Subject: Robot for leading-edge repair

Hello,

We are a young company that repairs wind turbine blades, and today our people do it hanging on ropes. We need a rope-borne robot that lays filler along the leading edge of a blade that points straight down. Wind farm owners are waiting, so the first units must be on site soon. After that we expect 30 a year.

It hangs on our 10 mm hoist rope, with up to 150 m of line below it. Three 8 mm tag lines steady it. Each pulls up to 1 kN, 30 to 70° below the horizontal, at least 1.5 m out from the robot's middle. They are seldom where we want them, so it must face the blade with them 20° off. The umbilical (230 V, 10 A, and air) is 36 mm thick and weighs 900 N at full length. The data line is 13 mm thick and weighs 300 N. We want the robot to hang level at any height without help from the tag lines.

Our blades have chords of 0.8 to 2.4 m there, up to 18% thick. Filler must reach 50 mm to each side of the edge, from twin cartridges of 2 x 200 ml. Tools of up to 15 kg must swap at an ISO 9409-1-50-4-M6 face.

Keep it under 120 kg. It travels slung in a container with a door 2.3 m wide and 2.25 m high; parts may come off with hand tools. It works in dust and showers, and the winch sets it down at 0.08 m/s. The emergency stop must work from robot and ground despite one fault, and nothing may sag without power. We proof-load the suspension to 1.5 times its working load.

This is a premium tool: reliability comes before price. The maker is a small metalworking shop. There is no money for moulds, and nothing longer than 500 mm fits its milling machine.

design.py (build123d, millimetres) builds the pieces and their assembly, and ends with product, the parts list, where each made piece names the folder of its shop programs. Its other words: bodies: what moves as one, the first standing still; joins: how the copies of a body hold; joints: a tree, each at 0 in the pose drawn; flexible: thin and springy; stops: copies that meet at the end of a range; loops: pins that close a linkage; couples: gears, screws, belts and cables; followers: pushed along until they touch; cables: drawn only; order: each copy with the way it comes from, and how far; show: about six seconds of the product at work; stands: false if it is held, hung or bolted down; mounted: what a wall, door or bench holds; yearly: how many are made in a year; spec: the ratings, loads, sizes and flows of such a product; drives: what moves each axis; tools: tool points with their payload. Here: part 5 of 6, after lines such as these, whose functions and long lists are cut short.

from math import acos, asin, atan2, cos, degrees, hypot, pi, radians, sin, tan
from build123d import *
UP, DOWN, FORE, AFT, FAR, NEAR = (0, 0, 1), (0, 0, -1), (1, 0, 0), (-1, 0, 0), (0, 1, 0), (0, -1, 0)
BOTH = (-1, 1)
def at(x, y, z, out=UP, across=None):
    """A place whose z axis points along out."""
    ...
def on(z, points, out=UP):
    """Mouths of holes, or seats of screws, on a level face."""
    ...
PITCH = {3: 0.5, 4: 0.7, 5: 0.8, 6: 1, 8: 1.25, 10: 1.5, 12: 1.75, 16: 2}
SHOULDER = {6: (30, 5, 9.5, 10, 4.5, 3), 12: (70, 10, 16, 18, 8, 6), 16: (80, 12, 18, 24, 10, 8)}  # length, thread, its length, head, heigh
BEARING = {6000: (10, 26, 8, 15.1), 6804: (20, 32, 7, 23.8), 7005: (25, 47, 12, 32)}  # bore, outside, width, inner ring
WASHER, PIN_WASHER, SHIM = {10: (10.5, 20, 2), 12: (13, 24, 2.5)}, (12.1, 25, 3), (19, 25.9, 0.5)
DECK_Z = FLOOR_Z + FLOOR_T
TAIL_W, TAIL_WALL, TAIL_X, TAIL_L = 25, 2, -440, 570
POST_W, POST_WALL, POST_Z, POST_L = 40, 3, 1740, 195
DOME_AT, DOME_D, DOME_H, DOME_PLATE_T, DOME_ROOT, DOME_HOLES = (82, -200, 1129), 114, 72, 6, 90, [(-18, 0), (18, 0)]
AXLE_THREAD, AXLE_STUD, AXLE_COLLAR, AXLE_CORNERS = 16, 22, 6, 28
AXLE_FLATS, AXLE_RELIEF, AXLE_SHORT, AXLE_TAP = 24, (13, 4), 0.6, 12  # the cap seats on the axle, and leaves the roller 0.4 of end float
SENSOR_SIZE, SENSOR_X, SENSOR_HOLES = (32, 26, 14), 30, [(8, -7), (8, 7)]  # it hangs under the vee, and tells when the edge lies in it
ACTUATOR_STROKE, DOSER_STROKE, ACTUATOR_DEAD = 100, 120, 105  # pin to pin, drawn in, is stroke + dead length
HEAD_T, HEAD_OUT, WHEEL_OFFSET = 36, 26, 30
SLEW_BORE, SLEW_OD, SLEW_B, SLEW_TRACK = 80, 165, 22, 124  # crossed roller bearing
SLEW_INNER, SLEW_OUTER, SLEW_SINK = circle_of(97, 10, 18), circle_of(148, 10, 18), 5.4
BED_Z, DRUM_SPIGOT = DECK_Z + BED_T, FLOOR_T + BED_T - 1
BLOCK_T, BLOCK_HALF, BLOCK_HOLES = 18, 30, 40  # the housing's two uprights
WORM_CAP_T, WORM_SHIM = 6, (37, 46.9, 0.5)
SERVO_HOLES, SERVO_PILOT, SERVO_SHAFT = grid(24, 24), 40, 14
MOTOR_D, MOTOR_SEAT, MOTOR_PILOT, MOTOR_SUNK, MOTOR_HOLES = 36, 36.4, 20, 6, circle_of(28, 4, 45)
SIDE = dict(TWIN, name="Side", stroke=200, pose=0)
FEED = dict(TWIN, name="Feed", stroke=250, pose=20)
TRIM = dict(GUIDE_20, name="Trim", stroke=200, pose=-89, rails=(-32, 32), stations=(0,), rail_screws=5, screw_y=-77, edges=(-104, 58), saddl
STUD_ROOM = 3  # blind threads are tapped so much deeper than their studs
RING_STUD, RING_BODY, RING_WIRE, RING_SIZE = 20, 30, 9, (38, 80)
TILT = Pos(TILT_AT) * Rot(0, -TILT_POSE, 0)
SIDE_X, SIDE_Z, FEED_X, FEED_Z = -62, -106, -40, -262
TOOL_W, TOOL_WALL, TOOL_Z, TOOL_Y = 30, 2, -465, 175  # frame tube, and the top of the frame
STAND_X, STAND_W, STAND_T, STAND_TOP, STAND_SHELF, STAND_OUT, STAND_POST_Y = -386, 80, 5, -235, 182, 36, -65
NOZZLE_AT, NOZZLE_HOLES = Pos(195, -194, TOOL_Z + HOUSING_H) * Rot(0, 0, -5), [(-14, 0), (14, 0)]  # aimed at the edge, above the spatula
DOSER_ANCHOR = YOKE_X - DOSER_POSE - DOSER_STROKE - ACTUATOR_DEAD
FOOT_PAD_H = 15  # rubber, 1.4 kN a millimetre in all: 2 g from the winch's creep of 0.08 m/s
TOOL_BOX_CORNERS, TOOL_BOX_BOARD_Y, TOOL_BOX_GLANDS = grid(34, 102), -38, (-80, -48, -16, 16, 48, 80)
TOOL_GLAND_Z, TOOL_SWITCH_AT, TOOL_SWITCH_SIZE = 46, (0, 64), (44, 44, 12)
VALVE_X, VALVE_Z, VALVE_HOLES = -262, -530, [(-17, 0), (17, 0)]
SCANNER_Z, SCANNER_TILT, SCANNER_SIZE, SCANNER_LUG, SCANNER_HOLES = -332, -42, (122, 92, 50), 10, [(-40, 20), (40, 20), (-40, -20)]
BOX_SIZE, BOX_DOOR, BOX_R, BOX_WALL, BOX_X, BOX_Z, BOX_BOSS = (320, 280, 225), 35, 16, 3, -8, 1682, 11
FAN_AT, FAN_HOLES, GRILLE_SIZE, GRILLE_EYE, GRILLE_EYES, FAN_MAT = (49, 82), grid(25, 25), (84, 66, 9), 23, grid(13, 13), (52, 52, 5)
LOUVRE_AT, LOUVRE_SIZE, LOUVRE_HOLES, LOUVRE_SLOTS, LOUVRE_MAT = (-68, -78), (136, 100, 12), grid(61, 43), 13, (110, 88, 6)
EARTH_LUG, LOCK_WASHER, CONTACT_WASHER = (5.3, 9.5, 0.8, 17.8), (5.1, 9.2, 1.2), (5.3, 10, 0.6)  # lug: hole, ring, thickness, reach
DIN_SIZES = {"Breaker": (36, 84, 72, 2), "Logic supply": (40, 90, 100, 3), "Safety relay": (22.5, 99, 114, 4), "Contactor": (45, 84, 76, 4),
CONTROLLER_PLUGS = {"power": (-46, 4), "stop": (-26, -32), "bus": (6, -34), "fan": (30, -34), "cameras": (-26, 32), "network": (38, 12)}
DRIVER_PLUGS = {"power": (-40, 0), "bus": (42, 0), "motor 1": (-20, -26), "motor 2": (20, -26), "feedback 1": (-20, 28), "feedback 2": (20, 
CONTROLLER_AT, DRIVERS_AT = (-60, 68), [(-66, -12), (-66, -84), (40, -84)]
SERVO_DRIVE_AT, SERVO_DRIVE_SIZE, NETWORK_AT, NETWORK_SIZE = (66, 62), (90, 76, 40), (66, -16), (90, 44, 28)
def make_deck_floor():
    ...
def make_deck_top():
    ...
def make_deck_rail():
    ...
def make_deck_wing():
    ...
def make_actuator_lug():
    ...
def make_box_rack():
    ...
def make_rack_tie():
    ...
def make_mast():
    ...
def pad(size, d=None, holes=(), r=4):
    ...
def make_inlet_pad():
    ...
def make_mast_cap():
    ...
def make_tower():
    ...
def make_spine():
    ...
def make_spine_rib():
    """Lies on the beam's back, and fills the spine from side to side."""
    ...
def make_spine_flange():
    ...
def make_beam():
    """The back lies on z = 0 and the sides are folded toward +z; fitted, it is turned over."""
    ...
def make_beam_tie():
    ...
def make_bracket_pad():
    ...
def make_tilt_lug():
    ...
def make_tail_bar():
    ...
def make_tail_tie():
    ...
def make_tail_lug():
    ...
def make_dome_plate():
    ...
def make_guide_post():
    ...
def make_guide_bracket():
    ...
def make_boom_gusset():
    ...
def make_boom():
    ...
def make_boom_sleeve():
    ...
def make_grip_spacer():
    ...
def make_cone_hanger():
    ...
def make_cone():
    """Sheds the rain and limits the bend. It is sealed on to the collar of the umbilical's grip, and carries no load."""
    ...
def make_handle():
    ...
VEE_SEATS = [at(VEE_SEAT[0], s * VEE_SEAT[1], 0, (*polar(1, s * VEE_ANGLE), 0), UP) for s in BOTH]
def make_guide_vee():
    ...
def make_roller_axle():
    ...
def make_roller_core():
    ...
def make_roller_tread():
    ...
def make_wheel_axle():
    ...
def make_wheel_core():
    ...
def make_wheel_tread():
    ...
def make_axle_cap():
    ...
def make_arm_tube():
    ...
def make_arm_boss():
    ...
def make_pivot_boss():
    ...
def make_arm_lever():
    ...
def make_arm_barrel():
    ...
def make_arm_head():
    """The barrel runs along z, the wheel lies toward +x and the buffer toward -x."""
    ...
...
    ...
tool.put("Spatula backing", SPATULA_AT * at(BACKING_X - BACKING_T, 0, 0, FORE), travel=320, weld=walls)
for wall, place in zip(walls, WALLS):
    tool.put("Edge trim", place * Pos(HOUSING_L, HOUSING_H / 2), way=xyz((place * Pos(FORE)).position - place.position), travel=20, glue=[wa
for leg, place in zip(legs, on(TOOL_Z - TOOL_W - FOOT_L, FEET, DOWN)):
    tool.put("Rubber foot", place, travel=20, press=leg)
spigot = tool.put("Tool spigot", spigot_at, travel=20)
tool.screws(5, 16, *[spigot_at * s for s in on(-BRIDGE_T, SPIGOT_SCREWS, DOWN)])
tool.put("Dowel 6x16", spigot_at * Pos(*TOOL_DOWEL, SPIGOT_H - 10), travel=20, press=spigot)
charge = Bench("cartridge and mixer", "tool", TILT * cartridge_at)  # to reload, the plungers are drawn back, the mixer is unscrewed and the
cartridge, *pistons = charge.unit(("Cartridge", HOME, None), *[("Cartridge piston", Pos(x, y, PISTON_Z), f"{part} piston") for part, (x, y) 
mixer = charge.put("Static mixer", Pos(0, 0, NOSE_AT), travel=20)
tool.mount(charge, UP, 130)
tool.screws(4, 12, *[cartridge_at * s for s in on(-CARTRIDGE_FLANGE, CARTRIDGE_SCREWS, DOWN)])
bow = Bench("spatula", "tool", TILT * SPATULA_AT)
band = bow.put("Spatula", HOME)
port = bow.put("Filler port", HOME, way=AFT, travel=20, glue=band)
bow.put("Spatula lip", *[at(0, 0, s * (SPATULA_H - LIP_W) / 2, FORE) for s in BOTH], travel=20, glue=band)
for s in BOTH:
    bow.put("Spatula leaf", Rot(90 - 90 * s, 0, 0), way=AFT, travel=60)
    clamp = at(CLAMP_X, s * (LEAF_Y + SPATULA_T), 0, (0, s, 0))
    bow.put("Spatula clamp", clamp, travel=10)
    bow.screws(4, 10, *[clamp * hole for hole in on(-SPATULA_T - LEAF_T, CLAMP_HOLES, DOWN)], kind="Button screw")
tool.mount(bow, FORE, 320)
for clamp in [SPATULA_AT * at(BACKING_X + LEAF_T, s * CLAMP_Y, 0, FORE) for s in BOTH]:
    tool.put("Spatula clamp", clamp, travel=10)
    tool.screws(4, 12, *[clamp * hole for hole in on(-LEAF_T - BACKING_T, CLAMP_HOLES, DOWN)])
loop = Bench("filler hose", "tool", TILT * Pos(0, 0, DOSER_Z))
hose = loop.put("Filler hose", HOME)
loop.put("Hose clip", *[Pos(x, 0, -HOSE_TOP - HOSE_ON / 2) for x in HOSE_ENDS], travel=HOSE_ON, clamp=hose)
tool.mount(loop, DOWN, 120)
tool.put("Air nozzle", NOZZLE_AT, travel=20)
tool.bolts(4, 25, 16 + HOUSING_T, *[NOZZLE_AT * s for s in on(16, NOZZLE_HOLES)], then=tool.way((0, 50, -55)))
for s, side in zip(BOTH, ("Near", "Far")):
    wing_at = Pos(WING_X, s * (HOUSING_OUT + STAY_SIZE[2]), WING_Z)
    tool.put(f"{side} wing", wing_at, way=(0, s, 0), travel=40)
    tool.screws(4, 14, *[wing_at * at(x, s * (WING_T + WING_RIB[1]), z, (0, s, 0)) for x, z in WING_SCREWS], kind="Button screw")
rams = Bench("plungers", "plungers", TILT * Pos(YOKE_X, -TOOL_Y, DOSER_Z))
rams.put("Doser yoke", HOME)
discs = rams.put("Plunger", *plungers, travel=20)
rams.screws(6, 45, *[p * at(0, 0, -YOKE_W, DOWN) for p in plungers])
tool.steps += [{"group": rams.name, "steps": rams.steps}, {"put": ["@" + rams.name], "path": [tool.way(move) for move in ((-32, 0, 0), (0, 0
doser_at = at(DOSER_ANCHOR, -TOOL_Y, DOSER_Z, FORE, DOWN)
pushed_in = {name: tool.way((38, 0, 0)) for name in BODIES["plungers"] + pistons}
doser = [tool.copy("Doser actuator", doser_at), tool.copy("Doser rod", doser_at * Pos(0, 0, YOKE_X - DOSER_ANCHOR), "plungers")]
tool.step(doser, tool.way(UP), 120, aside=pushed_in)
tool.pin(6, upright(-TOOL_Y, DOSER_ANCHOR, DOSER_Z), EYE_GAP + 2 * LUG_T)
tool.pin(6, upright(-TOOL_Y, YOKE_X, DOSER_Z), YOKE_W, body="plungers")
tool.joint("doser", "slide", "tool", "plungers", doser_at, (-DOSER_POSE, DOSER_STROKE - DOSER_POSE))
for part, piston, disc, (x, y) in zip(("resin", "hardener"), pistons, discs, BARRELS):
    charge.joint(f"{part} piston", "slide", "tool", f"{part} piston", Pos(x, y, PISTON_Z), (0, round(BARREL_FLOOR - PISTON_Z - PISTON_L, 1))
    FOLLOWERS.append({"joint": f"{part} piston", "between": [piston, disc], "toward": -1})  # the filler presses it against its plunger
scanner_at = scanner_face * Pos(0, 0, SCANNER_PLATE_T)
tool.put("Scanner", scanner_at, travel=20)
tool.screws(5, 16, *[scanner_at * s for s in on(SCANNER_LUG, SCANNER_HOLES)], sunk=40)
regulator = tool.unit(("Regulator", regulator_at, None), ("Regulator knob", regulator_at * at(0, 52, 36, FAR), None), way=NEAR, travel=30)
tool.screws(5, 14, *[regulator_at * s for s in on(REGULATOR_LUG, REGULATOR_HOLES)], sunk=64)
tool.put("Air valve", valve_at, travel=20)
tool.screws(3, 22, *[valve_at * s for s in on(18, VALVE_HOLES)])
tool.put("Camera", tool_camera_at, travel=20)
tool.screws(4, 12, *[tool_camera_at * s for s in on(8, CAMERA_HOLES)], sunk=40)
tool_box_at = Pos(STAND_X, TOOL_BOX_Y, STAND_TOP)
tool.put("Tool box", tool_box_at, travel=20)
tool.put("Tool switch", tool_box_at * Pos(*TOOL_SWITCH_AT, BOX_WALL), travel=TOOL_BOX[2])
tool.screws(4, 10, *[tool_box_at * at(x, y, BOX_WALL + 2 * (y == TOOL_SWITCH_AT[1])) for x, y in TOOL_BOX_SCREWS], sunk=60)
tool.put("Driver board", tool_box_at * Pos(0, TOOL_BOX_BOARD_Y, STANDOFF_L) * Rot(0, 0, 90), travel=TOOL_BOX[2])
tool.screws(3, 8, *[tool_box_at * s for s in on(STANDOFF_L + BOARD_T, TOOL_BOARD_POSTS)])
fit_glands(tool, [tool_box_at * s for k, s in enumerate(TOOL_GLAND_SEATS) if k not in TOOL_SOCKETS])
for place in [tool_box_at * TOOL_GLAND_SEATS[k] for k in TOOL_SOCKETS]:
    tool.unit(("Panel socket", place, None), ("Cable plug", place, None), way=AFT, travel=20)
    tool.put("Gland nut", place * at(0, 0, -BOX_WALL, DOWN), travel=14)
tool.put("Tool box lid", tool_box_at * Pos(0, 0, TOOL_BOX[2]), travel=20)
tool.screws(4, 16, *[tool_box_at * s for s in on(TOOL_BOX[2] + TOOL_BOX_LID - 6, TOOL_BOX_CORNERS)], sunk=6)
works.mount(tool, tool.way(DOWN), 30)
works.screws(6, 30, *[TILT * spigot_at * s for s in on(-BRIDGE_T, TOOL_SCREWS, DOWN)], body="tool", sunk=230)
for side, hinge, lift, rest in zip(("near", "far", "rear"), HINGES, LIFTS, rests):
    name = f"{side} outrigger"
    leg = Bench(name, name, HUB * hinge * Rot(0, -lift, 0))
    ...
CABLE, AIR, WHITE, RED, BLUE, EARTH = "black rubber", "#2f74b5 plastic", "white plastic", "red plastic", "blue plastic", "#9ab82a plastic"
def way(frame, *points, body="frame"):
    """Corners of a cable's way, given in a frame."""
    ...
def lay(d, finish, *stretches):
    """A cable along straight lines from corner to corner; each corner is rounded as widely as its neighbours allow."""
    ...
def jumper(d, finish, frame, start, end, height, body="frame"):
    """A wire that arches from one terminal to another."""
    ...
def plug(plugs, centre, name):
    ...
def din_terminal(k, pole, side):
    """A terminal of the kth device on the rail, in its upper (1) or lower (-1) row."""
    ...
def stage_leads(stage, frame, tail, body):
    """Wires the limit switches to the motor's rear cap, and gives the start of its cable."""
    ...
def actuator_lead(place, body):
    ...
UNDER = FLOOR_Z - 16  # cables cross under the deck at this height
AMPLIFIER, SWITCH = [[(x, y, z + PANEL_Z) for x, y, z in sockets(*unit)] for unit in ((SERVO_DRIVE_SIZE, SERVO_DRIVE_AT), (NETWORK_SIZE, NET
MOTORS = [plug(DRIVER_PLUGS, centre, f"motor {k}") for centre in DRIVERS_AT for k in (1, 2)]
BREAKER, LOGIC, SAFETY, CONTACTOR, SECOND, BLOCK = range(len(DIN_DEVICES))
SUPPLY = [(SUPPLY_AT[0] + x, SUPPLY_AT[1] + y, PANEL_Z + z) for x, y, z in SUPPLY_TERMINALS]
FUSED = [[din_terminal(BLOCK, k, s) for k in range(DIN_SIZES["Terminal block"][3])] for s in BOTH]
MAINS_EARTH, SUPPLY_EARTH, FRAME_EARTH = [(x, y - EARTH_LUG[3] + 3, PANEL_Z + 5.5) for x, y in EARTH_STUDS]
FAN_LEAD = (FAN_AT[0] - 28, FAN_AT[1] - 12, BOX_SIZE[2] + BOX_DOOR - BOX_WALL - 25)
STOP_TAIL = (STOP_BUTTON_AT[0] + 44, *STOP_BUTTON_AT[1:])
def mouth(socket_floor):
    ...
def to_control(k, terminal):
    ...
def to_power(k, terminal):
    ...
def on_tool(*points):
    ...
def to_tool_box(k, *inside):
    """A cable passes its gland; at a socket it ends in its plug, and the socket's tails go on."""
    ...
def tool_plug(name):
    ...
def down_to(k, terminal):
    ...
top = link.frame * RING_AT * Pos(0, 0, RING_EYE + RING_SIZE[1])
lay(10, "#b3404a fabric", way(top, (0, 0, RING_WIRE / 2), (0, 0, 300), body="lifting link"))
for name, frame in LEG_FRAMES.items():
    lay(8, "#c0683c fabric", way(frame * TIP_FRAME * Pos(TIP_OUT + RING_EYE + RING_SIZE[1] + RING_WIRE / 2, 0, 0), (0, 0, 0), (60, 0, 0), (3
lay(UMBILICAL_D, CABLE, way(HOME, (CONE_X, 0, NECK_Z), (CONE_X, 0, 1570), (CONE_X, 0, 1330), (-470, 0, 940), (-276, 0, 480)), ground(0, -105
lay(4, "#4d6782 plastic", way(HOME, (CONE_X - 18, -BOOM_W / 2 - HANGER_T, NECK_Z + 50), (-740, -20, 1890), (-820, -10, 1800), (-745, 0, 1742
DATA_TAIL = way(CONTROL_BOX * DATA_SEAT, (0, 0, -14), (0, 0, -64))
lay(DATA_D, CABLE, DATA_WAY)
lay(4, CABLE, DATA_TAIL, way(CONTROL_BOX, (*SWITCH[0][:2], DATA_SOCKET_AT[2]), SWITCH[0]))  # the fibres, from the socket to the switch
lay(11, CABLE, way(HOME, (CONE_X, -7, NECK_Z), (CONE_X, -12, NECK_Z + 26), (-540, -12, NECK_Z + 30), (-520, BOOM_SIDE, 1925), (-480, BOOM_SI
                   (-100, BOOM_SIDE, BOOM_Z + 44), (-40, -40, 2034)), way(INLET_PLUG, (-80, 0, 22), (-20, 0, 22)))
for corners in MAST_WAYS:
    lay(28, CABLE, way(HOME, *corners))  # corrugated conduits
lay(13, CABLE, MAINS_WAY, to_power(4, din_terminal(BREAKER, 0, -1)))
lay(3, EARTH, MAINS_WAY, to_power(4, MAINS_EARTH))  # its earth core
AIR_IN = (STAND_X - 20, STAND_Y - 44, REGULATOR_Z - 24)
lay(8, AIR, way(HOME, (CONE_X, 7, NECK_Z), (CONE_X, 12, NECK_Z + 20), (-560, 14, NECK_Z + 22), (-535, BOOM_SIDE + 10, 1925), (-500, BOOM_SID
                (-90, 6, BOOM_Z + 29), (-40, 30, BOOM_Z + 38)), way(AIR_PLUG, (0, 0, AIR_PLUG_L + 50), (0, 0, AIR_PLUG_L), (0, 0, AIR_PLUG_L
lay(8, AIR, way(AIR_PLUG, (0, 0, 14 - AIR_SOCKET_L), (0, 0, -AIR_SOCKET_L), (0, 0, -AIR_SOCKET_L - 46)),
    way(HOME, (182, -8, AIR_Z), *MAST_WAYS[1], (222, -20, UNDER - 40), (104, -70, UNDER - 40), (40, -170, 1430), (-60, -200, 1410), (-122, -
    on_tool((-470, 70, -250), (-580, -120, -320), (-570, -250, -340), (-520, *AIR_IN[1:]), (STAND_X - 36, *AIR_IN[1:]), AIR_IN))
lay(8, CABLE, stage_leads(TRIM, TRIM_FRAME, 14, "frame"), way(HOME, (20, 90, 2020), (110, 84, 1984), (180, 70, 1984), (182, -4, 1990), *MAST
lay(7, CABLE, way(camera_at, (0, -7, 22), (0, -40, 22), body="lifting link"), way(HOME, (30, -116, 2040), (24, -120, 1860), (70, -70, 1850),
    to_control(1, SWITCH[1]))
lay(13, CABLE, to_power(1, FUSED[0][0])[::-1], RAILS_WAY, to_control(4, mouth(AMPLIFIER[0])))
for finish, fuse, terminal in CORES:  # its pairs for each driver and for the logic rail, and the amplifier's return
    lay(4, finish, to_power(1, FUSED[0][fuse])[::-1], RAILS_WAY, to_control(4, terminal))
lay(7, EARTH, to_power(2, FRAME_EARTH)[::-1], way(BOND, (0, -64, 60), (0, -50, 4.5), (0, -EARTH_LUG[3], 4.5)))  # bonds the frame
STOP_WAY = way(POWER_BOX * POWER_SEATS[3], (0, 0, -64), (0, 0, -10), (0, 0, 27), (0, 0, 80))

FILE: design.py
STOP_WAY += way(HOME, (220, -200, 1630), (172, -146, 1622), (138, -110, 1610), (164, -56, 1590), (200, -40, 1560), (200, -40, UNDER - 24), (102, 100, UNDER - 24), (32, 220, UNDER))
(*CHANNELS, FEEDBACK, SAFETY_SUPPLY), (COIL_FEED, *COIL_OUTPUTS, SIGNAL) = [[din_terminal(SAFETY, k, side) for k in range(4)] for side in (1, -1)]
for d, finish, terminal in ((9, CABLE, COIL_FEED), (3, WHITE, SIGNAL)):  # the stop cable, with the coils' feed, and its pair for the signalling contact
    lay(d, finish, way(POWER_BOX, terminal, (*terminal[:2], STOP_TAIL[2])), STOP_WAY, to_control(2, plug(CONTROLLER_PLUGS, CONTROLLER_AT, "stop")))
for s, finish, terminal in zip(BOTH, (RED, WHITE), CHANNELS):  # each channel goes to the button, and on a pair of the stop cable to the data socket
    contact = way(POWER_BOX * Pos(STOP_TAIL), (0, 5 * s, 0), (30 + 6 * s, 5 * s, 0))
    lay(3, finish, contact, way(POWER_BOX, (*terminal[:2], STOP_TAIL[2]), terminal))
    lay(3, finish, contact, STOP_WAY, way(CONTROL_BOX * CONTROL_SEATS[2], (0, 0, 80), (0, 0, 27), (0, 0, -10), (0, 0, -64)), DATA_TAIL[::-1])
for d, x, k, terminal in ((9, -132, 5, AMPLIFIER[1]), (7, -168, 6, AMPLIFIER[2])):
    lay(d, CABLE, way(servo_face, (8, BLOCK_HALF + 7, x), (110, BLOCK_HALF + 7, x), (170, -56, x)), to_control(k, terminal))
lay(7, CABLE, way(HOME, (0, -66, BED_Z + 5), (0, -84, BED_Z + 5), (0, -106, BED_Z + 5), (-70, -104, DECK_Z + 5), (-138, -96, DECK_Z + 5), (-138, -90, UNDER - 14), (-138, 200, UNDER - 14)), to_control(13, AMPLIFIER[3]))
lay(7, CABLE, actuator_lead(ACTUATORS["near arm"], "near arm actuator"), way(HOME, (23, -214, UNDER - 14), (116, -100, UNDER - 14), (116, 110, UNDER - 14), (72, 230, UNDER - 4)), to_control(8, MOTORS[0]))
lay(7, CABLE, actuator_lead(ACTUATORS["far arm"], "far arm actuator"), way(HOME, (23, 220, UNDER - 4)), to_control(9, MOTORS[1]))
SENSOR_LEAD = [(SENSOR_X - 8, -SENSOR_SIZE[1] / 2, -20), (SENSOR_X - 8, -40, -20), (-10, -44, -16), (-6, -30, 30)]
SENSOR_WAYS = [[(296, -30, 1940), (258, -28, 1900), (240, 0, 1820), (256, 16, 1560), (240, 40, UNDER - 4), (120, 100, UNDER - 4), (80, 230, UNDER - 4)],
               [(314, -34, 1166), (312, -30, 1084), (276, -20, 1084), (276, -20, 1200), (214, 16, 1284), (208, 14, 1400), (118, 70, UNDER - 28), (40, 230, UNDER - 10)]]
for k, (guide_at, corners) in enumerate(zip(GUIDE_AT, SENSOR_WAYS), 1):
    lay(5, CABLE, way(guide_at, *SENSOR_LEAD), way(HOME, *corners), to_control(7 + k, plug(DRIVER_PLUGS, DRIVERS_AT[0], f"feedback {k}")))

# Down to the tool arm
lay(7, CABLE, actuator_lead(ACTUATORS["tilt"], "tilt actuator"), way(HOME, (-130, 0, 1146), (-130, 20, 1100), (-110, 110, 1100), (-96, 120, 1260), (-88, 200, 1420)), to_control(12, MOTORS[3]))
lay(8, CABLE, stage_leads(SIDE, SIDE_FRAME, 34, "carrier"), way(TILT, (SIDE_X, 70, -140), (SIDE_X, 190, -140), body="carrier"), way(HOME, (20, 220, 960), (-60, 150, 1100), (-72, 130, 1260), (-56, 200, 1420)), to_control(11, MOTORS[4]))
lay(8, CABLE, stage_leads(FEED, FEED_FRAME, 34, "carrier"), way(TILT, (20, 0, -226), (24, -26, -170), (SIDE_X + 10, -10, -152), (SIDE_X + 10, 50, -145), (SIDE_X + 10, 70, -145), (SIDE_X + 10, 200, -145), body="carrier"),
    way(HOME, (24, 234, 950), (-50, 156, 1100), (-62, 134, 1260), (-40, 200, 1420)), to_control(10, MOTORS[5]))
lay(10, WHITE, way(dome_at, (38, 0, DOME_H - 4), (76, 0, DOME_H + 50)), way(HOME, (250, -285, 1150), (238, -290, 950), (345, -270, 1075), (300, -130, 1084), (284, -46, 1076), (268, -48, 1140), (268, -50, 1200), (205, -16, 1280), (200, 0, 1400), (112, 62, UNDER - 28), (112, 230, UNDER - 8)),
    to_control(7, SWITCH[2]))
lay(28, CABLE, way(HOME, (-28, -272, 1424), (-121, -196, 1322), (-140, -140, 1170)))  # corrugated conduit round the tool's two cables
TOOL_PORTS = [(x, y, z + BOX_WALL) for x, y, z in sockets(TOOL_SWITCH_SIZE, TOOL_SWITCH_AT)]
TOOL_POWER = way(HOME, (-40, -276, 1420), (-127, -200, 1318), (-150, -124, 1110), (-150, 10, 1010)) + on_tool((-470, 60, -230), (-600, -120, -270)) + down_to(0, tool_plug("power"))
lay(10, CABLE, to_power(0, FUSED[0][4])[::-1], TOOL_POWER)
lay(3, BLUE, to_power(0, FUSED[0][9])[::-1], TOOL_POWER)  # its return
TOOL_DATA = way(HOME, (-8, 230, UNDER - 16), (-106, 90, UNDER - 16), (-106, -90, UNDER - 16), (70, -250, UNDER), (-16, -270, 1420), (-114, -196, 1318), (-138, -120, 1110), (-138, 14, 1010)) + on_tool((-460, 64, -220), (-580, -20, -250))
lay(10, CABLE, to_control(3, mouth(SWITCH[3]))[::-1], TOOL_DATA, to_tool_box(3, (TOOL_PORTS[0][0], TOOL_BOX_GLANDS[3], TOOL_GLAND_Z), (*TOOL_PORTS[0][:2], TOOL_GLAND_Z - 10), TOOL_PORTS[0]))
lay(3, BLUE, to_control(3, plug(DRIVER_PLUGS, DRIVERS_AT[-1], "bus"))[::-1], TOOL_DATA, down_to(3, tool_plug("bus")))  # its pairs for CAN and the logic rail

# On the tool
VALVE_Y = RAIL_SIDE - STAND_T - 9
lay(7, CABLE, actuator_lead(TILT * doser_at, "tool"), on_tool((DOSER_ANCHOR - 22, -TOOL_Y + 10, -290), (-600, -140, -240)), down_to(2, tool_plug("motor 2")))
lay(7, CABLE, on_tool((VALVE_X - 58, VALVE_Y, VALVE_Z), (-440, VALVE_Y, VALVE_Z), (-545, -226, -510), (-550, -226, -300)), down_to(1, tool_plug("motor 1")))
lay(8, CABLE, way(TILT * scanner_at, (-SCANNER_SIZE[0] / 2, -20, 25), (-SCANNER_SIZE[0] / 2 - 44, -20, 25), body="tool"), on_tool((-330, -268, -256), (-450, -256, -262), (-570, -170, -262)), down_to(4, mouth(TOOL_PORTS[1])))
lay(7, WHITE, way(TILT * tool_camera_at, (0, -7, 20), (0, -44, 20), body="tool"), on_tool((70, -244, -610), (200, -256, -520), (210, -252, -420), (150, -236, -330), (70, -150, -336), (-120, -120, -336), (-400, -36, -300), (-530, -40, -280)),
    to_tool_box(5, (-14, TOOL_BOX_GLANDS[5], TOOL_GLAND_Z), (*TOOL_PORTS[2][:2], TOOL_GLAND_Z), TOOL_PORTS[2]))
jumper(3, RED, TILT * tool_box_at, tool_plug("bus"), TOOL_PORTS[0], 44, "tool")  # the logic rail, on to the switch
jumper(4, CABLE, TILT * tool_box_at, tool_plug("motor 2"), tool_plug("feedback 2"), 36, "tool")
lay(8, CABLE, on_tool((STAND_X + 20, *AIR_IN[1:]), (STAND_X + 36, *AIR_IN[1:]), (STAND_X + 64, *AIR_IN[1:]), (STAND_X + 64, -250, -490), (-190, -250, -490), (-170, VALVE_Y, VALVE_Z), (VALVE_X + 40, VALVE_Y, VALVE_Z), (VALVE_X + 26, VALVE_Y, VALVE_Z)))
lay(8, AIR, on_tool((VALVE_X, VALVE_Y, VALVE_Z - 17.5), (VALVE_X, VALVE_Y, VALVE_Z - 32), (VALVE_X, VALVE_Y, -640), (-70, -260, -660), (60, -268, -490), (124, -252, -360), (136, -220, -270)),
    way(TILT * NOZZLE_AT, (0, 0, 80), (0, 0, 34), (0, 0, 20), body="tool"))

# Inside the power box
BROWN = "brown plastic"
for d, finish, start, end, height in (
        (3, BROWN, din_terminal(BREAKER, 0, 1), SUPPLY[8], 176), (3, BLUE, din_terminal(BREAKER, 1, 1), SUPPLY[7], 172), (3, EARTH, SUPPLY_EARTH, SUPPLY[6], 150),
        (3, BROWN, din_terminal(BREAKER, 0, 1), din_terminal(LOGIC, 0, 1), 128), (3, BLUE, din_terminal(BREAKER, 1, 1), din_terminal(LOGIC, 1, 1), 134), (3, EARTH, SUPPLY[6], din_terminal(LOGIC, 2, 1), 166),
        (5, RED, SUPPLY[0], din_terminal(CONTACTOR, 2, 1), 158), (5, RED, din_terminal(CONTACTOR, 2, -1), din_terminal(SECOND, 2, -1), 104), (5, RED, din_terminal(SECOND, 2, 1), FUSED[1][0], 104), (5, BLUE, SUPPLY[3], FUSED[1][8], 150),
        (3, RED, din_terminal(LOGIC, 0, -1), FUSED[1][5], 146), (3, BLUE, din_terminal(LOGIC, 2, -1), FUSED[1][7], 140),
        (2, RED, FUSED[1][6], SAFETY_SUPPLY, 136), (2, BLUE, FUSED[1][7], SAFETY_SUPPLY, 132),
        (2, RED, COIL_OUTPUTS[0], din_terminal(CONTACTOR, 0, -1), 128), (2, RED, COIL_OUTPUTS[1], din_terminal(SECOND, 0, -1), 124),
        (2, WHITE, FEEDBACK, din_terminal(CONTACTOR, 1, 1), 124), (2, WHITE, din_terminal(CONTACTOR, 1, -1), din_terminal(SECOND, 1, -1), 112), (2, WHITE, din_terminal(SECOND, 1, 1), FEEDBACK, 128),
        (2, BLUE, din_terminal(CONTACTOR, 3, 1), din_terminal(SECOND, 3, 1), 110), (2, BLUE, din_terminal(SECOND, 3, 1), FUSED[1][9], 106), (3, CABLE, FUSED[1][6], FAN_LEAD, 180)):
    jumper(d, finish, POWER_BOX, start, end, height)

# Inside the control box
BUS = [plug(CONTROLLER_PLUGS, CONTROLLER_AT, "bus"), AMPLIFIER[4], *[plug(DRIVER_PLUGS, centre, "bus") for centre in DRIVERS_AT]]
for start, end in zip(BUS, BUS[1:]):
    jumper(3, BLUE, CONTROL_BOX, start, end, 76)
for centre in DRIVERS_AT:
    for k in (1, 2):  # each drive's feedback cores go on past its motor plug
        jumper(4, CABLE, CONTROL_BOX, plug(DRIVER_PLUGS, centre, f"motor {k}"), plug(DRIVER_PLUGS, centre, f"feedback {k}"), 62)
for name, d, end, height in (("network", 5, SWITCH[4], 84), ("cameras", 3, SWITCH[4], 66), ("fan", 3, FAN_LEAD, 150)):
    jumper(d, CABLE, CONTROL_BOX, plug(CONTROLLER_PLUGS, CONTROLLER_AT, name), end, height)

# ---------------------------------------------------------------- materials and bought units

PLATE, SHEET, ALLOY, NYLON, RUBBER = "aluminium 6061-T6", "aluminium 5052-H32", "alloy steel 42CrMo4", "PA12", "rubber EPDM"
ALU, ANODISED, DARK, STAINLESS_LOOK = "aluminium", "anodised aluminium", "#3c3a3a anodised aluminium", "stainless steel"
BLACK, BLACK_PAINT, BOX_GREY = "black plastic", "black paint", "#c9d1d1 plastic"
ACTUATOR = "electric linear actuator 24 V 3 A, 1000 N, 20 mm/s, stroke 100, self-locking, sprung rod end, with potentiometer and end switches, IP66"  # the spring gives above 800 N, and is not drawn
TILT_ACTUATOR = "electric linear actuator 24 V 3 A, 1000 N, holds 2500 N at rest, 20 mm/s, stroke 100, self-locking, solid rod end, with potentiometer and end switches, IP66"  # setting down at 2 g gives 1.8 kN
DOSER = "electric linear actuator 24 V 1.5 A, 1500 N, 6 mm/s, stroke 120, self-locking, with potentiometer and end switches, IP66"
TRIM_MOTOR = "planetary gear motor 36 mm, 24 V 1.5 A, 27 to 1, 140 rpm, 1.3 N m, with encoder, IP65"
STAGE_MOTOR = "planetary gear motor 36 mm, 24 V 2 A, 1400 rpm, 0.2 N m, with encoder and holding brake, IP65"
LEAD_SCREW = "trapezoidal lead screw Tr16 x 4 with bronze flange nut and machined ends"
SLEW_BEARING = "sealed bolted crossed roller bearing 80 x 165 x 22, static 50.9 kN"
SERVO = "servo motor 24 V 200 W, 0.64 N m, with encoder, spring brake and 20 to 1 planetary gearbox with keyed shaft, IP65"
WORM_GEARS = "matched worm and wheel, 50 to 1, module 2.5, 80 centres, 320 N m at 100 rpm: hardened and ground worm, throated wheel of spun-cast CuSn12Ni bronze, bored and keywayed to order"
THRUST_BEARING = "angular contact ball bearing 7005-B-2RS, 25 x 47 x 12, sealed"
ENCODER = "absolute ring encoder 5 V, magnetic, for a 40 mm shaft, 18 bit, BiSS"
HOIST_RING = "swivel hoist ring M12, 1 t"
GLAND = "cable gland M20 x 1.5, cable 7 to 13 mm, nylon, IP68, with multi-hole seal"
INLET = "junction box with circular mains connector RD24, 2 poles and earth, 250 V 16 A, IP67, and its angled screw-locked plug"
CONNECTOR = "circular connector, 8 poles, 24 V 8 A, M20 panel socket with screw-locked cable plug, IP68"
DATA_CONNECTOR = "hybrid circular connector, 2 expanded-beam optical fibres and 4 poles 24 V, M20 panel socket with keyed, screw-locked cable plug, IP68"
AIR_COUPLING = "self-sealing air quick coupling DN 7.2, 16 bar: socket on a wall foot, and plug, with 8 mm push-in ports"
REGULATOR = "air filter regulator 10 bar, 8 mm push-in ports"
CARTRIDGE = "twin cartridge 1:1, 2 x 200 ml, with its pistons, for two-part filler"


def ball_screw(stage):
    return f"ball screw and nut {stage['screw_d']} x {stage['lead']}, stainless, with wipers, thread {span(stage)} long, with machined ends"


def profile_rail(stage):
    return f"profile rail and carriage {stage['size']}, stainless, {span(stage)} long, {stage['kn']} kN"


def made(folder, material, finish=ALU, threads=None):
    return {"folder": folder, "material": material, "finish": finish, **({"threads": threads} if threads else {})}


def bought(name, material, finish, grams, threads=None):
    return {"bought": name, "material": material, "finish": finish, "grams": grams, **({"threads": threads} if threads else {})}


def standard(name):
    return {"bought": name, "material": "stainless steel 304", "finish": STAINLESS_LOOK}


def holes(m, depth, mouths, pitch=None):
    return [{"male": False, "d": m, "pitch": pitch or PITCH[m], "from": xyz(p.position), "to": xyz((p * Pos(0, 0, -depth)).position)} for p in mouths]


def stud(m, top, tip, pitch=None):
    return [{"male": True, "d": m, "pitch": pitch or PITCH[m], "from": [0, 0, top], "to": [0, 0, tip]}]


def shoulder_screw(d, grams):
    length, m, thread, *_ = SHOULDER[d]
    return bought(f"shoulder screw {d} x {length}, M{m}, ISO 7379, stainless", "stainless steel", STAINLESS_LOOK, grams, stud(m, -length, -length - thread))


def carriage(stage, grams):
    return bought(profile_rail(stage), "stainless steel", "steel", grams, holes(stage["m"], stage["deep"], on(stage["height"], stage["holes"])))


def sealed_bearing(size, grams, clearance=""):
    return bought("deep groove ball bearing {}-2RS{}, {} x {} x {}, stainless, sealed".format(size, clearance, *BEARING[size]), "stainless steel", "steel", grams)

def copies(piece, shape):
    return [place * shape for place in PLACES[piece]]


if __name__ == "__main__":
    assembly = Compound(children=[
        *copies("Deck floor", make_deck_floor()),  # Deck floor
        *copies("Deck top", make_deck_top()),  # Deck top
        *copies("Deck rail", make_deck_rail()),  # Deck rail
        *copies("Deck wing", make_deck_wing()),  # Deck wing
        *copies("Actuator lug", make_actuator_lug()),  # Actuator lug
        *copies("Box rack", make_box_rack()),  # Box rack
        *copies("Rack tie", make_rack_tie()),  # Rack tie
        *copies("Mast", make_mast()),  # Mast
        *copies("Inlet pad", make_inlet_pad()),  # Inlet pad
        *copies("Mast cap", make_mast_cap()),  # Mast cap
        *copies("Tower", make_tower()),  # Tower
        *copies("Spine", make_spine()),  # Spine
        *copies("Spine flange", make_spine_flange()),  # Spine flange
        *copies("Spine rib", make_spine_rib()),  # Spine rib
        *copies("Beam", make_beam()),  # Beam
        *copies("Beam tie", make_beam_tie()),  # Beam tie
        *copies("Bracket pad", make_bracket_pad()),  # Bracket pad
        *copies("Tilt lug", make_tilt_lug()),  # Tilt lug
        *copies("Tail bar", make_tail_bar()),  # Tail bar
        *copies("Tail tie", make_tail_tie()),  # Tail tie
        *copies("Tail lug", make_tail_lug()),  # Tail lug
        *copies("Dome plate", make_dome_plate()),  # Dome plate
        *copies("Guide post", make_guide_post()),  # Guide post
        *copies("Guide bracket", make_guide_bracket()),  # Guide bracket
        *copies("Boom gusset", make_boom_gusset()),  # Boom gusset
        *copies("Boom", make_boom()),  # Boom
        *copies("Boom sleeve", make_boom_sleeve()),  # Boom sleeve
        *copies("Grip spacer", make_grip_spacer()),  # Grip spacer
        *copies("Cone hanger", make_cone_hanger()),  # Cone hanger
        *copies("Cone", make_cone()),  # Cone
        *copies("Handle", make_handle()),  # Handle
        *copies("Guide vee", make_guide_vee()),  # Guide vee
        *copies("Roller axle", make_roller_axle()),  # Roller axle
        *copies("Roller core", make_roller_core()),  # Roller core
        *copies("Roller tread", make_roller_tread()),  # Roller tread
        *copies("Roller cap", make_axle_cap()),  # Roller cap
        *copies("Wheel axle", make_wheel_axle()),  # Wheel axle
        *copies("Wheel core", make_wheel_core()),  # Wheel core
        *copies("Wheel tread", make_wheel_tread()),  # Wheel tread
        *copies("Wheel cap", make_axle_cap()),  # Wheel cap
        *copies("Arm tube", make_arm_tube()),  # Arm tube
        *copies("Arm boss", make_arm_boss()),  # Arm boss
        *copies("Pivot boss", make_pivot_boss()),  # Pivot boss
        *copies("Arm lever", make_arm_lever()),  # Arm lever
        *copies("Arm barrel", make_arm_barrel()),  # Arm barrel
        *copies("Arm head", make_arm_head()),  # Arm head
        *copies("Slew drum", make_slew_drum()),  # Slew drum
        *copies("Slew spindle", make_slew_spindle()),  # Slew spindle
        *copies("Wheel shim", make_wheel_shim()),  # Wheel shim
        *copies("Worm housing", make_worm_housing()),  # Worm housing
        *copies("Worm cap", make_worm_cap()),  # Worm cap
        *copies("Slew cover", make_slew_cover()),  # Slew cover
        *copies("Hub top", make_hub_top()),  # Hub top
        *copies("Hub bottom", make_hub_bottom()),  # Hub bottom
        *copies("Hub cheek", make_hub_cheek()),  # Hub cheek
        *copies("Root side", make_root_side()),  # Root side
        *copies("Root back", make_root_back()),  # Root back
        *copies("Root belly", make_root_belly()),  # Root belly
        *copies("Rest pad", make_rest_pad()),  # Rest pad
        *copies("Rest wedge", make_rest_wedge()),  # Rest wedge
        *copies("Leg tube", make_leg_tube()),  # Leg tube
        *copies("Leg tip", make_leg_tip()),  # Leg tip
        *copies("Foot sole", make_foot_sole()),  # Foot sole
        *copies("Foot cheek", make_foot_cheek()),  # Foot cheek
        *copies("Trim base", make_trim_base()),  # Trim base
        *copies("Side base", make_side_base()),  # Side base
        *copies("Feed base", make_feed_base()),  # Feed base
        *copies("Saddle", make_saddle()),  # Saddle
        *copies("Slider", make_slider()),  # Slider
        *copies("Keeper", make_keeper()),  # Keeper
        *copies("Camera arm", make_camera_arm()),  # Camera arm
        *copies("Drive block", make_drive_block()),  # Drive block
        *copies("End block", make_end_block()),  # End block
        *copies("Stage gear", make_stage_gear()),  # Stage gear
        *copies("Gear cover", make_gear_cover()),  # Gear cover
        *copies("Link foot", make_link_foot()),  # Link foot
        *copies("Link tube", make_link_tube()),  # Link tube
        *copies("Link plug", make_link_plug()),  # Link plug
        *copies("Tool arm cheek", make_tool_arm_cheek()),  # Tool arm cheek
        *copies("Tool arm web", make_tool_arm_web()),  # Tool arm web
        *copies("Tool arm foot", make_tool_arm_foot()),  # Tool arm foot
        *copies("Carrier cheek", make_carrier_cheek()),  # Carrier cheek
        *copies("Carrier roof", make_carrier_roof()),  # Carrier roof
        *copies("Carrier floor", make_carrier_floor()),  # Carrier floor
        *copies("Front hood", make_front_hood()),  # Front hood
        *copies("Rear hood", make_rear_hood()),  # Rear hood
        *copies("Tool flange", make_tool_flange()),  # Tool flange
        *copies("Tool spigot", make_tool_spigot()),  # Tool spigot
        *copies("Near rail", make_near_rail()),  # Near rail
        *copies("Far rail", make_far_rail()),  # Far rail
        *copies("Cross tube", make_cross_tube()),  # Cross tube
        *copies("Tool leg", make_tool_leg()),  # Tool leg
        *copies("Box post", make_box_post()),  # Box post
        *copies("Scanner post", make_scanner_post()),  # Scanner post
        *copies("Tool bridge", make_tool_bridge()),  # Tool bridge
        *copies("Near housing", make_near_housing()),  # Near housing
        *copies("Far housing", make_far_housing()),  # Far housing
        *copies("Housing wall", make_housing_wall()),  # Housing wall
        *copies("Near wing", make_near_wing()),  # Near wing
        *copies("Far wing", make_far_wing()),  # Far wing
        *copies("Wing stay", make_wing_stay()),  # Wing stay
        *copies("Spatula", make_spatula()),  # Spatula
        *copies("Spatula lip", make_spatula_lip()),  # Spatula lip
        *copies("Spatula leaf", make_spatula_leaf()),  # Spatula leaf
        *copies("Spatula clamp", make_spatula_clamp()),  # Spatula clamp
        *copies("Spatula backing", make_spatula_backing()),  # Spatula backing
        *copies("Filler port", make_filler_port()),  # Filler port
        *copies("Cartridge holder", make_cartridge_holder()),  # Cartridge holder
        *copies("Doser anchor", make_doser_anchor()),  # Doser anchor
        *copies("Doser cradle", make_doser_cradle()),  # Doser cradle
        *copies("Doser tie", make_doser_tie()),  # Doser tie
        *copies("Doser yoke", make_doser_yoke()),  # Doser yoke
        *copies("Plunger", make_plunger()),  # Plunger
        *copies("Box stand", make_box_stand()),  # Box stand
        *copies("Valve plate", make_valve_plate()),  # Valve plate
        *copies("Camera plate", make_camera_plate()),  # Camera plate
        *copies("Scanner foot", make_scanner_foot()),  # Scanner foot
        *copies("Scanner plate", make_scanner_plate()),  # Scanner plate
        *copies("Power panel", make_power_panel()),  # Power panel
        *copies("Control panel", make_control_panel()),  # Control panel
        *copies("Fan grille", make_fan_grille()),  # Fan grille
        *copies("Louvre", make_louvre()),  # Louvre
        *copies("Controller board", make_controller_board()),  # Controller board
        *copies("Driver board", make_driver_board()),  # Driver board
        *copies("Actuator", make_actuator(ACTUATOR_STROKE)),  # Actuator
        *copies("Actuator rod", make_actuator_rod(ACTUATOR_STROKE)),  # Actuator rod
        *copies("Tilt actuator", make_actuator(ACTUATOR_STROKE)),  # Tilt actuator
        *copies("Tilt actuator rod", make_actuator_rod(ACTUATOR_STROKE)),  # Tilt actuator rod
        *copies("Doser actuator", make_actuator(DOSER_STROKE)),  # Doser actuator
        *copies("Doser rod", make_actuator_rod(DOSER_STROKE)),  # Doser rod
        *copies("Trim motor", make_gear_motor(14)),  # Trim motor
        *copies("Trim motor shaft", make_gear_motor_shaft()),  # Trim motor shaft
        *copies("Stage motor", make_gear_motor(34)),  # Stage motor
        *copies("Stage motor shaft", make_gear_motor_shaft()),  # Stage motor shaft
        *copies("Trim screw", make_stage_screw(TRIM)),  # Trim screw
        *copies("Trim nut", make_stage_nut(TRIM)),  # Trim nut
        *copies("Side screw", make_stage_screw(SIDE)),  # Side screw
        *copies("Side nut", make_stage_nut(SIDE)),  # Side nut
        *copies("Feed screw", make_stage_screw(FEED)),  # Feed screw
        *copies("Feed nut", make_stage_nut(FEED)),  # Feed nut
        *copies("Trim rail", make_rail(TRIM)),  # Trim rail
        *copies("Trim carriage", make_carriage(TRIM)),  # Trim carriage
        *copies("Side rail", make_rail(SIDE)),  # Side rail
        *copies("Side carriage", make_carriage(SIDE)),  # Side carriage
        *copies("Feed rail", make_rail(FEED)),  # Feed rail
        *copies("Feed carriage", make_carriage(FEED)),  # Feed carriage
        *copies("Limit switch", make_limit_switch()),  # Limit switch
        *copies("Slew bearing outer ring", make_slew_bearing_outer()),  # Slew bearing outer ring
        *copies("Slew bearing inner ring", make_slew_bearing_inner()),  # Slew bearing inner ring
        *copies("Worm wheel", make_worm_wheel()),  # Worm wheel
        *copies("Worm", make_worm()),  # Worm
        *copies("Slew servo", make_slew_servo()),  # Slew servo
        *copies("Slew servo shaft", make_slew_servo_shaft()),  # Slew servo shaft
        *copies("Encoder ring", make_encoder_ring()),  # Encoder ring
        *copies("Encoder reader", make_encoder_reader()),  # Encoder reader
        *copies("Swivel", make_swivel()),  # Swivel
        *copies("Swivel ring", make_swivel_ring()),  # Swivel ring
        *copies("Umbilical grip", make_umbilical_grip()),  # Umbilical grip
        *copies("Data grip", make_data_grip()),  # Data grip
        *copies("Plug 40", make_tube_plug(POST_W, POST_WALL)),  # Plug 40
        *copies("Rubber foot", make_tube_plug(TOOL_W, TOOL_WALL, FOOT_PAD_H)),  # Rubber foot
        *copies("Plug 25", make_tube_plug(TAIL_W, TAIL_WALL)),  # Plug 25
        *copies("Buffer", make_buffer()),  # Buffer
        *copies("Fender", make_fender()),  # Fender
        *copies("Edge trim", make_edge_trim()),  # Edge trim
        *copies("Bush 12", make_bush(12)),  # Bush 12
        *copies("Bush 16", make_bush(16)),  # Bush 16
        *copies("Dowel 4x16", make_dowel(4, 16)),  # Dowel 4x16
        *copies("Dowel 6x16", make_dowel(6, 16)),  # Dowel 6x16
        *copies("Dowel 6x20", make_dowel(6, 20)),  # Dowel 6x20
        *copies("Key 5x20", make_key()),  # Key 5x20
        *copies("Standoff", make_standoff()),  # Standoff
        *copies("Earth lug", make_earth_lug()),  # Earth lug
        *copies("Lock washer M5", make_ring(*LOCK_WASHER)),  # Lock washer M5
        *copies("Contact washer M5", make_ring(*CONTACT_WASHER)),  # Contact washer M5
        *copies("Pin washer 12", make_ring(*PIN_WASHER)),  # Pin washer 12
        *copies("Shim", make_ring(*SHIM)),  # Shim
        *copies("Worm shim", make_ring(*WORM_SHIM)),  # Worm shim
        *copies("Panel socket", make_panel_socket()),  # Panel socket
        *copies("Cable plug", make_cable_plug()),  # Cable plug
        *copies("Data socket", make_panel_socket()),  # Data socket
        *copies("Data plug", make_cable_plug()),  # Data plug
        *copies("Gland", make_gland()),  # Gland
        *copies("Gland nut", make_gland_nut()),  # Gland nut
        *copies("Power box", make_enclosure(POWER_SEATS, stop_button=True)),  # Power box
        *copies("Control box", make_enclosure([*CONTROL_SEATS, DATA_SEAT], hinges=True)),  # Control box
        *copies("Box door", make_enclosure_door()),  # Box door
        *copies("Fan", make_fan()),  # Fan
        *copies("Fan mat", pad(FAN_MAT, r=13)),  # Fan mat
        *copies("Louvre mat", pad(LOUVRE_MAT)),  # Louvre mat
        *copies("Power supply", make_power_supply()),  # Power supply
        *copies("Mounting rail", make_din_rail()),  # Mounting rail
        *copies("Breaker", make_din_device(*DIN_SIZES["Breaker"])),  # Breaker
        *copies("Logic supply", make_din_device(*DIN_SIZES["Logic supply"])),  # Logic supply
        *copies("Safety relay", make_din_device(*DIN_SIZES["Safety relay"])),  # Safety relay
        *copies("Contactor", make_din_device(*DIN_SIZES["Contactor"])),  # Contactor
        *copies("Terminal block", make_din_device(*DIN_SIZES["Terminal block"])),  # Terminal block
        *copies("Slew amplifier", make_module(SERVO_DRIVE_SIZE)),  # Slew amplifier
        *copies("Network switch", make_module(NETWORK_SIZE)),  # Network switch
        *copies("Tool switch", make_module(TOOL_SWITCH_SIZE)),  # Tool switch
        *copies("Stop button", make_stop_button()),  # Stop button
        *copies("Stop button nut", make_stop_button_nut()),  # Stop button nut
        *copies("Mains inlet", make_inlet()),  # Mains inlet
        *copies("Mains inlet cap", make_inlet_cap()),  # Mains inlet cap
        *copies("Air socket", make_air_socket()),  # Air socket
        *copies("Air plug", make_air_plug()),  # Air plug
        *copies("Ground coupler", make_coupler()),  # Ground coupler
        *copies("Camera", make_camera()),  # Camera
        *copies("Dome camera", make_dome_camera()),  # Dome camera
        *copies("Guide sensor", make_guide_sensor()),  # Guide sensor
        *copies("Scanner", make_scanner()),  # Scanner
        *copies("Tool box", make_tool_box()),  # Tool box
        *copies("Tool box lid", make_tool_box_lid()),  # Tool box lid
        *copies("Regulator", make_regulator()),  # Regulator
        *copies("Regulator knob", make_regulator_knob()),  # Regulator knob
        *copies("Air valve", make_air_valve()),  # Air valve
        *copies("Air nozzle", make_air_nozzle()),  # Air nozzle
        *copies("Cartridge", make_cartridge()),  # Cartridge
        *copies("Cartridge piston", make_cartridge_piston()),  # Cartridge piston
        *copies("Static mixer", make_static_mixer()),  # Static mixer
        *copies("Filler hose", make_filler_hose()),  # Filler hose
        *copies("Hose clip", make_hose_clip()),  # Hose clip
        *copies("Bearing 6000 inner ring", make_bearing_inner(6000)),  # Bearing 6000 inner ring
        *copies("Bearing 6000 outer ring", make_bearing_outer(6000)),  # Bearing 6000 outer ring
        *copies("Bearing 6804 inner ring", make_bearing_inner(6804)),  # Bearing 6804 inner ring
        *copies("Bearing 6804 outer ring", make_bearing_outer(6804)),  # Bearing 6804 outer ring
        *copies("Bearing 7005 inner ring", make_bearing_inner(7005)),  # Bearing 7005 inner ring
        *copies("Bearing 7005 outer ring", make_bearing_outer(7005)),  # Bearing 7005 outer ring
        *copies("Button screw M4x10", make_button_screw(4, 10)),  # Button screw M4x10
        *copies("Button screw M4x14", make_button_screw(4, 14)),  # Button screw M4x14
        *copies("Button screw M4x20", make_button_screw(4, 20)),  # Button screw M4x20
        *copies("Button screw M4x45", make_button_screw(4, 45)),  # Button screw M4x45
        *copies("Button screw M5x16", make_button_screw(5, 16)),  # Button screw M5x16
        *copies("Button screw M5x20", make_button_screw(5, 20)),  # Button screw M5x20
        *copies("Button screw M6x16", make_button_screw(6, 16)),  # Button screw M6x16
        *copies("Cap screw M3x6", make_cap_screw(3, 6)),  # Cap screw M3x6
        *copies("Cap screw M3x8", make_cap_screw(3, 8)),  # Cap screw M3x8
        *copies("Cap screw M3x12", make_cap_screw(3, 12)),  # Cap screw M3x12
        *copies("Cap screw M3x22", make_cap_screw(3, 22)),  # Cap screw M3x22
        *copies("Cap screw M4x6", make_cap_screw(4, 6)),  # Cap screw M4x6
        *copies("Cap screw M4x8", make_cap_screw(4, 8)),  # Cap screw M4x8
        *copies("Cap screw M4x10", make_cap_screw(4, 10)),  # Cap screw M4x10
        *copies("Cap screw M4x12", make_cap_screw(4, 12)),  # Cap screw M4x12
        *copies("Cap screw M4x14", make_cap_screw(4, 14)),  # Cap screw M4x14
        *copies("Cap screw M4x16", make_cap_screw(4, 16)),  # Cap screw M4x16
        *copies("Cap screw M4x25", make_cap_screw(4, 25)),  # Cap screw M4x25
        *copies("Cap screw M5x8", make_cap_screw(5, 8)),  # Cap screw M5x8
        *copies("Cap screw M5x12", make_cap_screw(5, 12)),  # Cap screw M5x12
        *copies("Cap screw M5x14", make_cap_screw(5, 14)),  # Cap screw M5x14
        *copies("Cap screw M5x16", make_cap_screw(5, 16)),  # Cap screw M5x16
        *copies("Cap screw M5x20", make_cap_screw(5, 20)),  # Cap screw M5x20
        *copies("Cap screw M5x25", make_cap_screw(5, 25)),  # Cap screw M5x25
        *copies("Cap screw M5x30", make_cap_screw(5, 30)),  # Cap screw M5x30
        *copies("Cap screw M5x60", make_cap_screw(5, 60)),  # Cap screw M5x60
        *copies("Cap screw M6x14", make_cap_screw(6, 14)),  # Cap screw M6x14
        *copies("Cap screw M6x16", make_cap_screw(6, 16)),  # Cap screw M6x16
        *copies("Cap screw M6x20", make_cap_screw(6, 20)),  # Cap screw M6x20
        *copies("Cap screw M6x25", make_cap_screw(6, 25)),  # Cap screw M6x25
        *copies("Cap screw M6x30", make_cap_screw(6, 30)),  # Cap screw M6x30
        *copies("Cap screw M6x40", make_cap_screw(6, 40)),  # Cap screw M6x40
        *copies("Cap screw M6x45", make_cap_screw(6, 45)),  # Cap screw M6x45
        *copies("Cap screw M6x50", make_cap_screw(6, 50)),  # Cap screw M6x50
        *copies("Cap screw M6x60", make_cap_screw(6, 60)),  # Cap screw M6x60
        *copies("Cap screw M8x16", make_cap_screw(8, 16)),  # Cap screw M8x16
        *copies("Cap screw M8x20", make_cap_screw(8, 20)),  # Cap screw M8x20
        *copies("Cap screw M8x25", make_cap_screw(8, 25)),  # Cap screw M8x25
        *copies("Cap screw M8x30", make_cap_screw(8, 30)),  # Cap screw M8x30
        *copies("Cap screw M8x50", make_cap_screw(8, 50)),  # Cap screw M8x50
        *copies("Cap screw M8x60", make_cap_screw(8, 60)),  # Cap screw M8x60
        *copies("Cap screw M8x65", make_cap_screw(8, 65)),  # Cap screw M8x65
        *copies("Lock nut M4", make_lock_nut(4)),  # Lock nut M4
        *copies("Lock nut M5", make_lock_nut(5)),  # Lock nut M5
        *copies("Lock nut M6", make_lock_nut(6)),  # Lock nut M6
        *copies("Lock nut M8", make_lock_nut(8)),  # Lock nut M8
        *copies("Lock nut M10", make_lock_nut(10)),  # Lock nut M10
        *copies("Lock nut M12", make_lock_nut(12)),  # Lock nut M12
        *copies("Set screw M4x8", make_set_screw(4, 8)),  # Set screw M4x8
        *copies("Shoulder screw 6x30", make_shoulder_screw(6)),  # Shoulder screw 6x30
        *copies("Shoulder screw 12x70", make_shoulder_screw(12)),  # Shoulder screw 12x70
        *copies("Shoulder screw 16x80", make_shoulder_screw(16)),  # Shoulder screw 16x80
        *copies("Washer M10", make_ring(*WASHER[10])),  # Washer M10
        *copies("Washer M12", make_ring(*WASHER[12])),  # Washer M12
    ])

product = {
    "name": "Rope-borne wind turbine blade repair robot",
    "yearly": 30,
    "pieces": {
        "Deck floor": made("deck_floor", PLATE),
        "Deck top": made("deck_top", SHEET),
        "Deck rail": made("deck_rail", PLATE),
        "Deck wing": made("deck_wing", PLATE),
        "Actuator lug": made("actuator_lug", PLATE),
        "Box rack": made("box_rack", SHEET),
        "Rack tie": made("rack_tie", PLATE),
        "Mast": made("mast", PLATE),
        "Inlet pad": made("inlet_pad", PLATE),
        "Mast cap": made("mast_cap", PLATE),
        "Tower": made("tower", SHEET),
        "Spine": made("spine", SHEET),
        "Spine flange": made("spine_flange", PLATE),
        "Spine rib": made("spine_rib", SHEET),
        "Beam": made("beam", SHEET),
        "Beam tie": made("beam_tie", PLATE),
        "Bracket pad": made("bracket_pad", PLATE),
        "Tilt lug": made("tilt_lug", PLATE),
        "Tail bar": made("tail_bar", PLATE),
        "Tail tie": made("tail_tie", PLATE),
        "Tail lug": made("tail_lug", PLATE),
        "Dome plate": made("dome_plate", PLATE),
        "Guide post": made("guide_post", PLATE),
        "Guide bracket": made("guide_bracket", PLATE),
        "Boom gusset": made("boom_gusset", SHEET),
        "Boom": made("boom", PLATE),
        "Boom sleeve": made("boom_sleeve", PLATE),
        "Grip spacer": made("grip_spacer", PLATE),
        "Cone hanger": made("cone_hanger", SHEET),
        "Cone": made("cone", NYLON, BLACK),
        "Handle": made("handle", "mild steel S235", "#b3202c paint"),
        "Guide vee": made("guide_vee", PLATE, ANODISED, holes(AXLE_THREAD, AXLE_STUD + STUD_ROOM, VEE_SEATS)),
        "Roller axle": made("roller_axle", ALLOY, "nickel", stud(AXLE_THREAD, -AXLE_RELIEF[1], -AXLE_STUD)),
        "Roller core": made("roller_core", PLATE),
        "Roller tread": made("roller_tread", "TPU", "#c9ced2 plastic"),
        "Roller cap": made("axle_cap", PLATE, "#2f74b5 anodised aluminium"),
        "Wheel axle": made("wheel_axle", ALLOY, "nickel", stud(AXLE_THREAD, -AXLE_RELIEF[1], -AXLE_STUD)),
        "Wheel core": made("wheel_core", PLATE),
        "Wheel tread": made("wheel_tread", "TPU", "#b87a74 plastic"),
        "Wheel cap": made("axle_cap", PLATE, ANODISED),
        "Arm tube": made("arm_tube", PLATE),
        "Arm boss": made("arm_boss", PLATE),
        "Pivot boss": made("pivot_boss", PLATE),
        "Arm lever": made("arm_lever", PLATE),
        "Arm barrel": made("arm_barrel", PLATE, ANODISED),
        "Arm head": made("arm_head", PLATE, ANODISED, holes(AXLE_THREAD, HEAD_T, [at(WHEEL_OFFSET, 0, HEAD_T)])),
        "Slew drum": made("slew_drum", PLATE, DARK),
        "Slew spindle": made("slew_spindle", "aluminium 7075-T6"),
        "Wheel shim": made("wheel_shim", "stainless steel 304", STAINLESS_LOOK),
        "Worm housing": made("worm_housing", PLATE, ANODISED),
        "Worm cap": made("worm_cap", PLATE, ANODISED),
        "Slew cover": made("slew_cover", NYLON, BLACK),
        "Hub top": made("hub_top", PLATE),
        "Hub bottom": made("hub_bottom", PLATE),
        "Hub cheek": made("hub_cheek", PLATE),
        "Root side": made("root_side", PLATE),
        "Root back": made("root_back", PLATE),
        "Root belly": made("root_belly", PLATE),
        "Rest pad": made("rest_pad", PLATE),
        "Rest wedge": made("rest_wedge", PLATE),
        "Leg tube": made("leg_tube", PLATE),
        "Leg tip": made("leg_tip", PLATE, ANODISED),
        "Foot sole": made("foot_sole", SHEET),
        "Foot cheek": made("foot_cheek", SHEET),
        "Trim base": made("trim_base", PLATE),
        "Side base": made("side_base", PLATE),
        "Feed base": made("feed_base", PLATE),
        "Saddle": made("saddle", PLATE, ANODISED),
        "Slider": made("slider", PLATE, ANODISED),
        "Keeper": made("keeper", "stainless steel 304", STAINLESS_LOOK),
        "Camera arm": made("camera_arm", PLATE),
        "Drive block": made("drive_block", PLATE, ANODISED),
        "End block": made("end_block", PLATE, ANODISED),
        "Stage gear": made("stage_gear", "steel C45", "steel"),
        "Gear cover": made("gear_cover", NYLON, BLACK),
        "Link foot": made("link_foot", PLATE),
        "Link tube": made("link_tube", PLATE),
        "Link plug": made("link_plug", PLATE, ANODISED),
        "Tool arm cheek": made("tool_arm_cheek", PLATE),
        "Tool arm web": made("tool_arm_web", PLATE),
        "Tool arm foot": made("tool_arm_foot", PLATE),
        "Carrier cheek": made("carrier_cheek", SHEET, BLACK_PAINT),
        "Carrier roof": made("carrier_roof", PLATE, BLACK_PAINT),
        "Carrier floor": made("carrier_floor", PLATE, BLACK_PAINT),
        "Front hood": made("front_hood", SHEET, BLACK_PAINT),
        "Rear hood": made("rear_hood", SHEET, BLACK_PAINT),
        "Tool flange": made("tool_flange", PLATE, ANODISED),
        "Tool spigot": made("tool_spigot", PLATE, ANODISED),
        "Near rail": made("near_rail", PLATE),
        "Far rail": made("far_rail", PLATE),
        "Cross tube": made("cross_tube", PLATE),
        "Tool leg": made("tool_leg", PLATE),
        "Box post": made("box_post", PLATE),
        "Scanner post": made("scanner_post", PLATE),
        "Tool bridge": made("tool_bridge", SHEET),
        "Near housing": made("near_housing", SHEET),
        "Far housing": made("far_housing", SHEET),
        "Housing wall": made("housing_wall", SHEET),
        "Near wing": made("near_wing", NYLON, BLACK),
        "Far wing": made("far_wing", NYLON, BLACK),
        "Wing stay": made("wing_stay", SHEET),
        "Spatula": made("spatula", RUBBER, "black rubber"),
        "Spatula lip": made("spatula_lip", RUBBER, "black rubber"),
        "Spatula leaf": {**made("spatula_leaf", "stainless spring steel 301", STAINLESS_LOOK), "flexible": True},
        "Spatula clamp": made("spatula_clamp", PLATE),
        "Spatula backing": made("spatula_backing", SHEET),
        "Filler port": made("filler_port", NYLON, BLACK),
        "Cartridge holder": made("cartridge_holder", PLATE),
        "Doser anchor": made("doser_anchor", PLATE),
        "Doser cradle": made("doser_cradle", PLATE),
        "Doser tie": made("doser_tie", PLATE),
        "Doser yoke": made("doser_yoke", PLATE, DARK),
        "Plunger": made("plunger", "acetal (POM)", BLACK),
        "Box stand": made("box_stand", SHEET),
        "Valve plate": made("valve_plate", PLATE),
        "Camera plate": made("camera_plate", PLATE),
        "Scanner foot": made("scanner_foot", PLATE),
        "Scanner plate": made("scanner_plate", PLATE),
        "Power panel": made("power_panel", SHEET),
        "Control panel": made("control_panel", SHEET),
        "Fan grille": made("fan_grille", NYLON, BLACK),
        "Louvre": made("louvre", NYLON, BOX_GREY),
        "Controller board": made("controller_board", "FR4", "green"),
        "Driver board": made("driver_board", "FR4", "green"),
        "Actuator": bought(ACTUATOR, "aluminium", ALU, 720),
        "Actuator rod": bought(ACTUATOR, "stainless steel", "chrome", 280),
        "Tilt actuator": bought(TILT_ACTUATOR, "aluminium", ALU, 720),
        "Tilt actuator rod": bought(TILT_ACTUATOR, "stainless steel", "chrome", 280),
        "Doser actuator": bought(DOSER, "aluminium", BLACK_PAINT, 780),
        "Doser rod": bought(DOSER, "stainless steel", "chrome", 330),
        "Trim motor": bought(TRIM_MOTOR, "steel", BLACK_PAINT, 420, holes(3, 7, on(0, MOTOR_HOLES))),
        "Trim motor shaft": bought(TRIM_MOTOR, "steel", "steel", 10),
        "Stage motor": bought(STAGE_MOTOR, "steel", BLACK_PAINT, 480, holes(3, 7, on(0, MOTOR_HOLES))),
        "Stage motor shaft": bought(STAGE_MOTOR, "steel", "steel", 10),
        "Trim screw": bought(LEAD_SCREW, "stainless steel", "steel", 370),
        "Trim nut": bought(LEAD_SCREW, "bronze", "bronze", 95),
        "Side screw": bought(ball_screw(SIDE), "stainless steel", "steel", 295),
        "Side nut": bought(ball_screw(SIDE), "stainless steel", "steel", 110),
        "Feed screw": bought(ball_screw(FEED), "stainless steel", "steel", 335),
        "Feed nut": bought(ball_screw(FEED), "stainless steel", "steel", 110),
        "Trim rail": bought(profile_rail(TRIM), "stainless steel", "steel", 645),
        "Trim carriage": carriage(TRIM, 390),
        "Side rail": bought(profile_rail(SIDE), "stainless steel", "steel", 470),
        "Side carriage": carriage(SIDE, 180),
        "Feed rail": bought(profile_rail(FEED), "stainless steel", "steel", 545),
        "Feed carriage": carriage(FEED, 180),
        "Limit switch": bought("flat inductive proximity switch 24 V, NPN, 3 mm on all metals, IP67", "plastic", BLACK, 6),
        "Slew bearing outer ring": bought(SLEW_BEARING, "bearing steel", "steel", 1479),
        "Slew bearing inner ring": bought(SLEW_BEARING, "bearing steel", "steel", 1121, holes(5, SLEW_B, on(0, SLEW_INNER, DOWN))),
        "Worm wheel": bought(WORM_GEARS, "phosphor bronze", "bronze", 1400),
        "Worm": bought(WORM_GEARS, "hardened steel", "steel", 590),
        "Slew servo": bought(SERVO, "aluminium and steel", BLACK_PAINT, 2200, holes(4, 11, on(0, SERVO_HOLES))),
        "Slew servo shaft": bought(SERVO, "steel", "steel", 50),
        "Encoder ring": bought(ENCODER, "steel", "blackened steel", 384, holes(4, 8, [ENCODER_SET])),
        "Encoder reader": bought(ENCODER, "zinc", "zinc", 32),
        "Swivel": bought(HOIST_RING, "stainless steel", STAINLESS_LOOK, 150, stud(12, 0, -RING_STUD)),
        "Swivel ring": bought(HOIST_RING, "stainless steel", "blackened steel", 105),
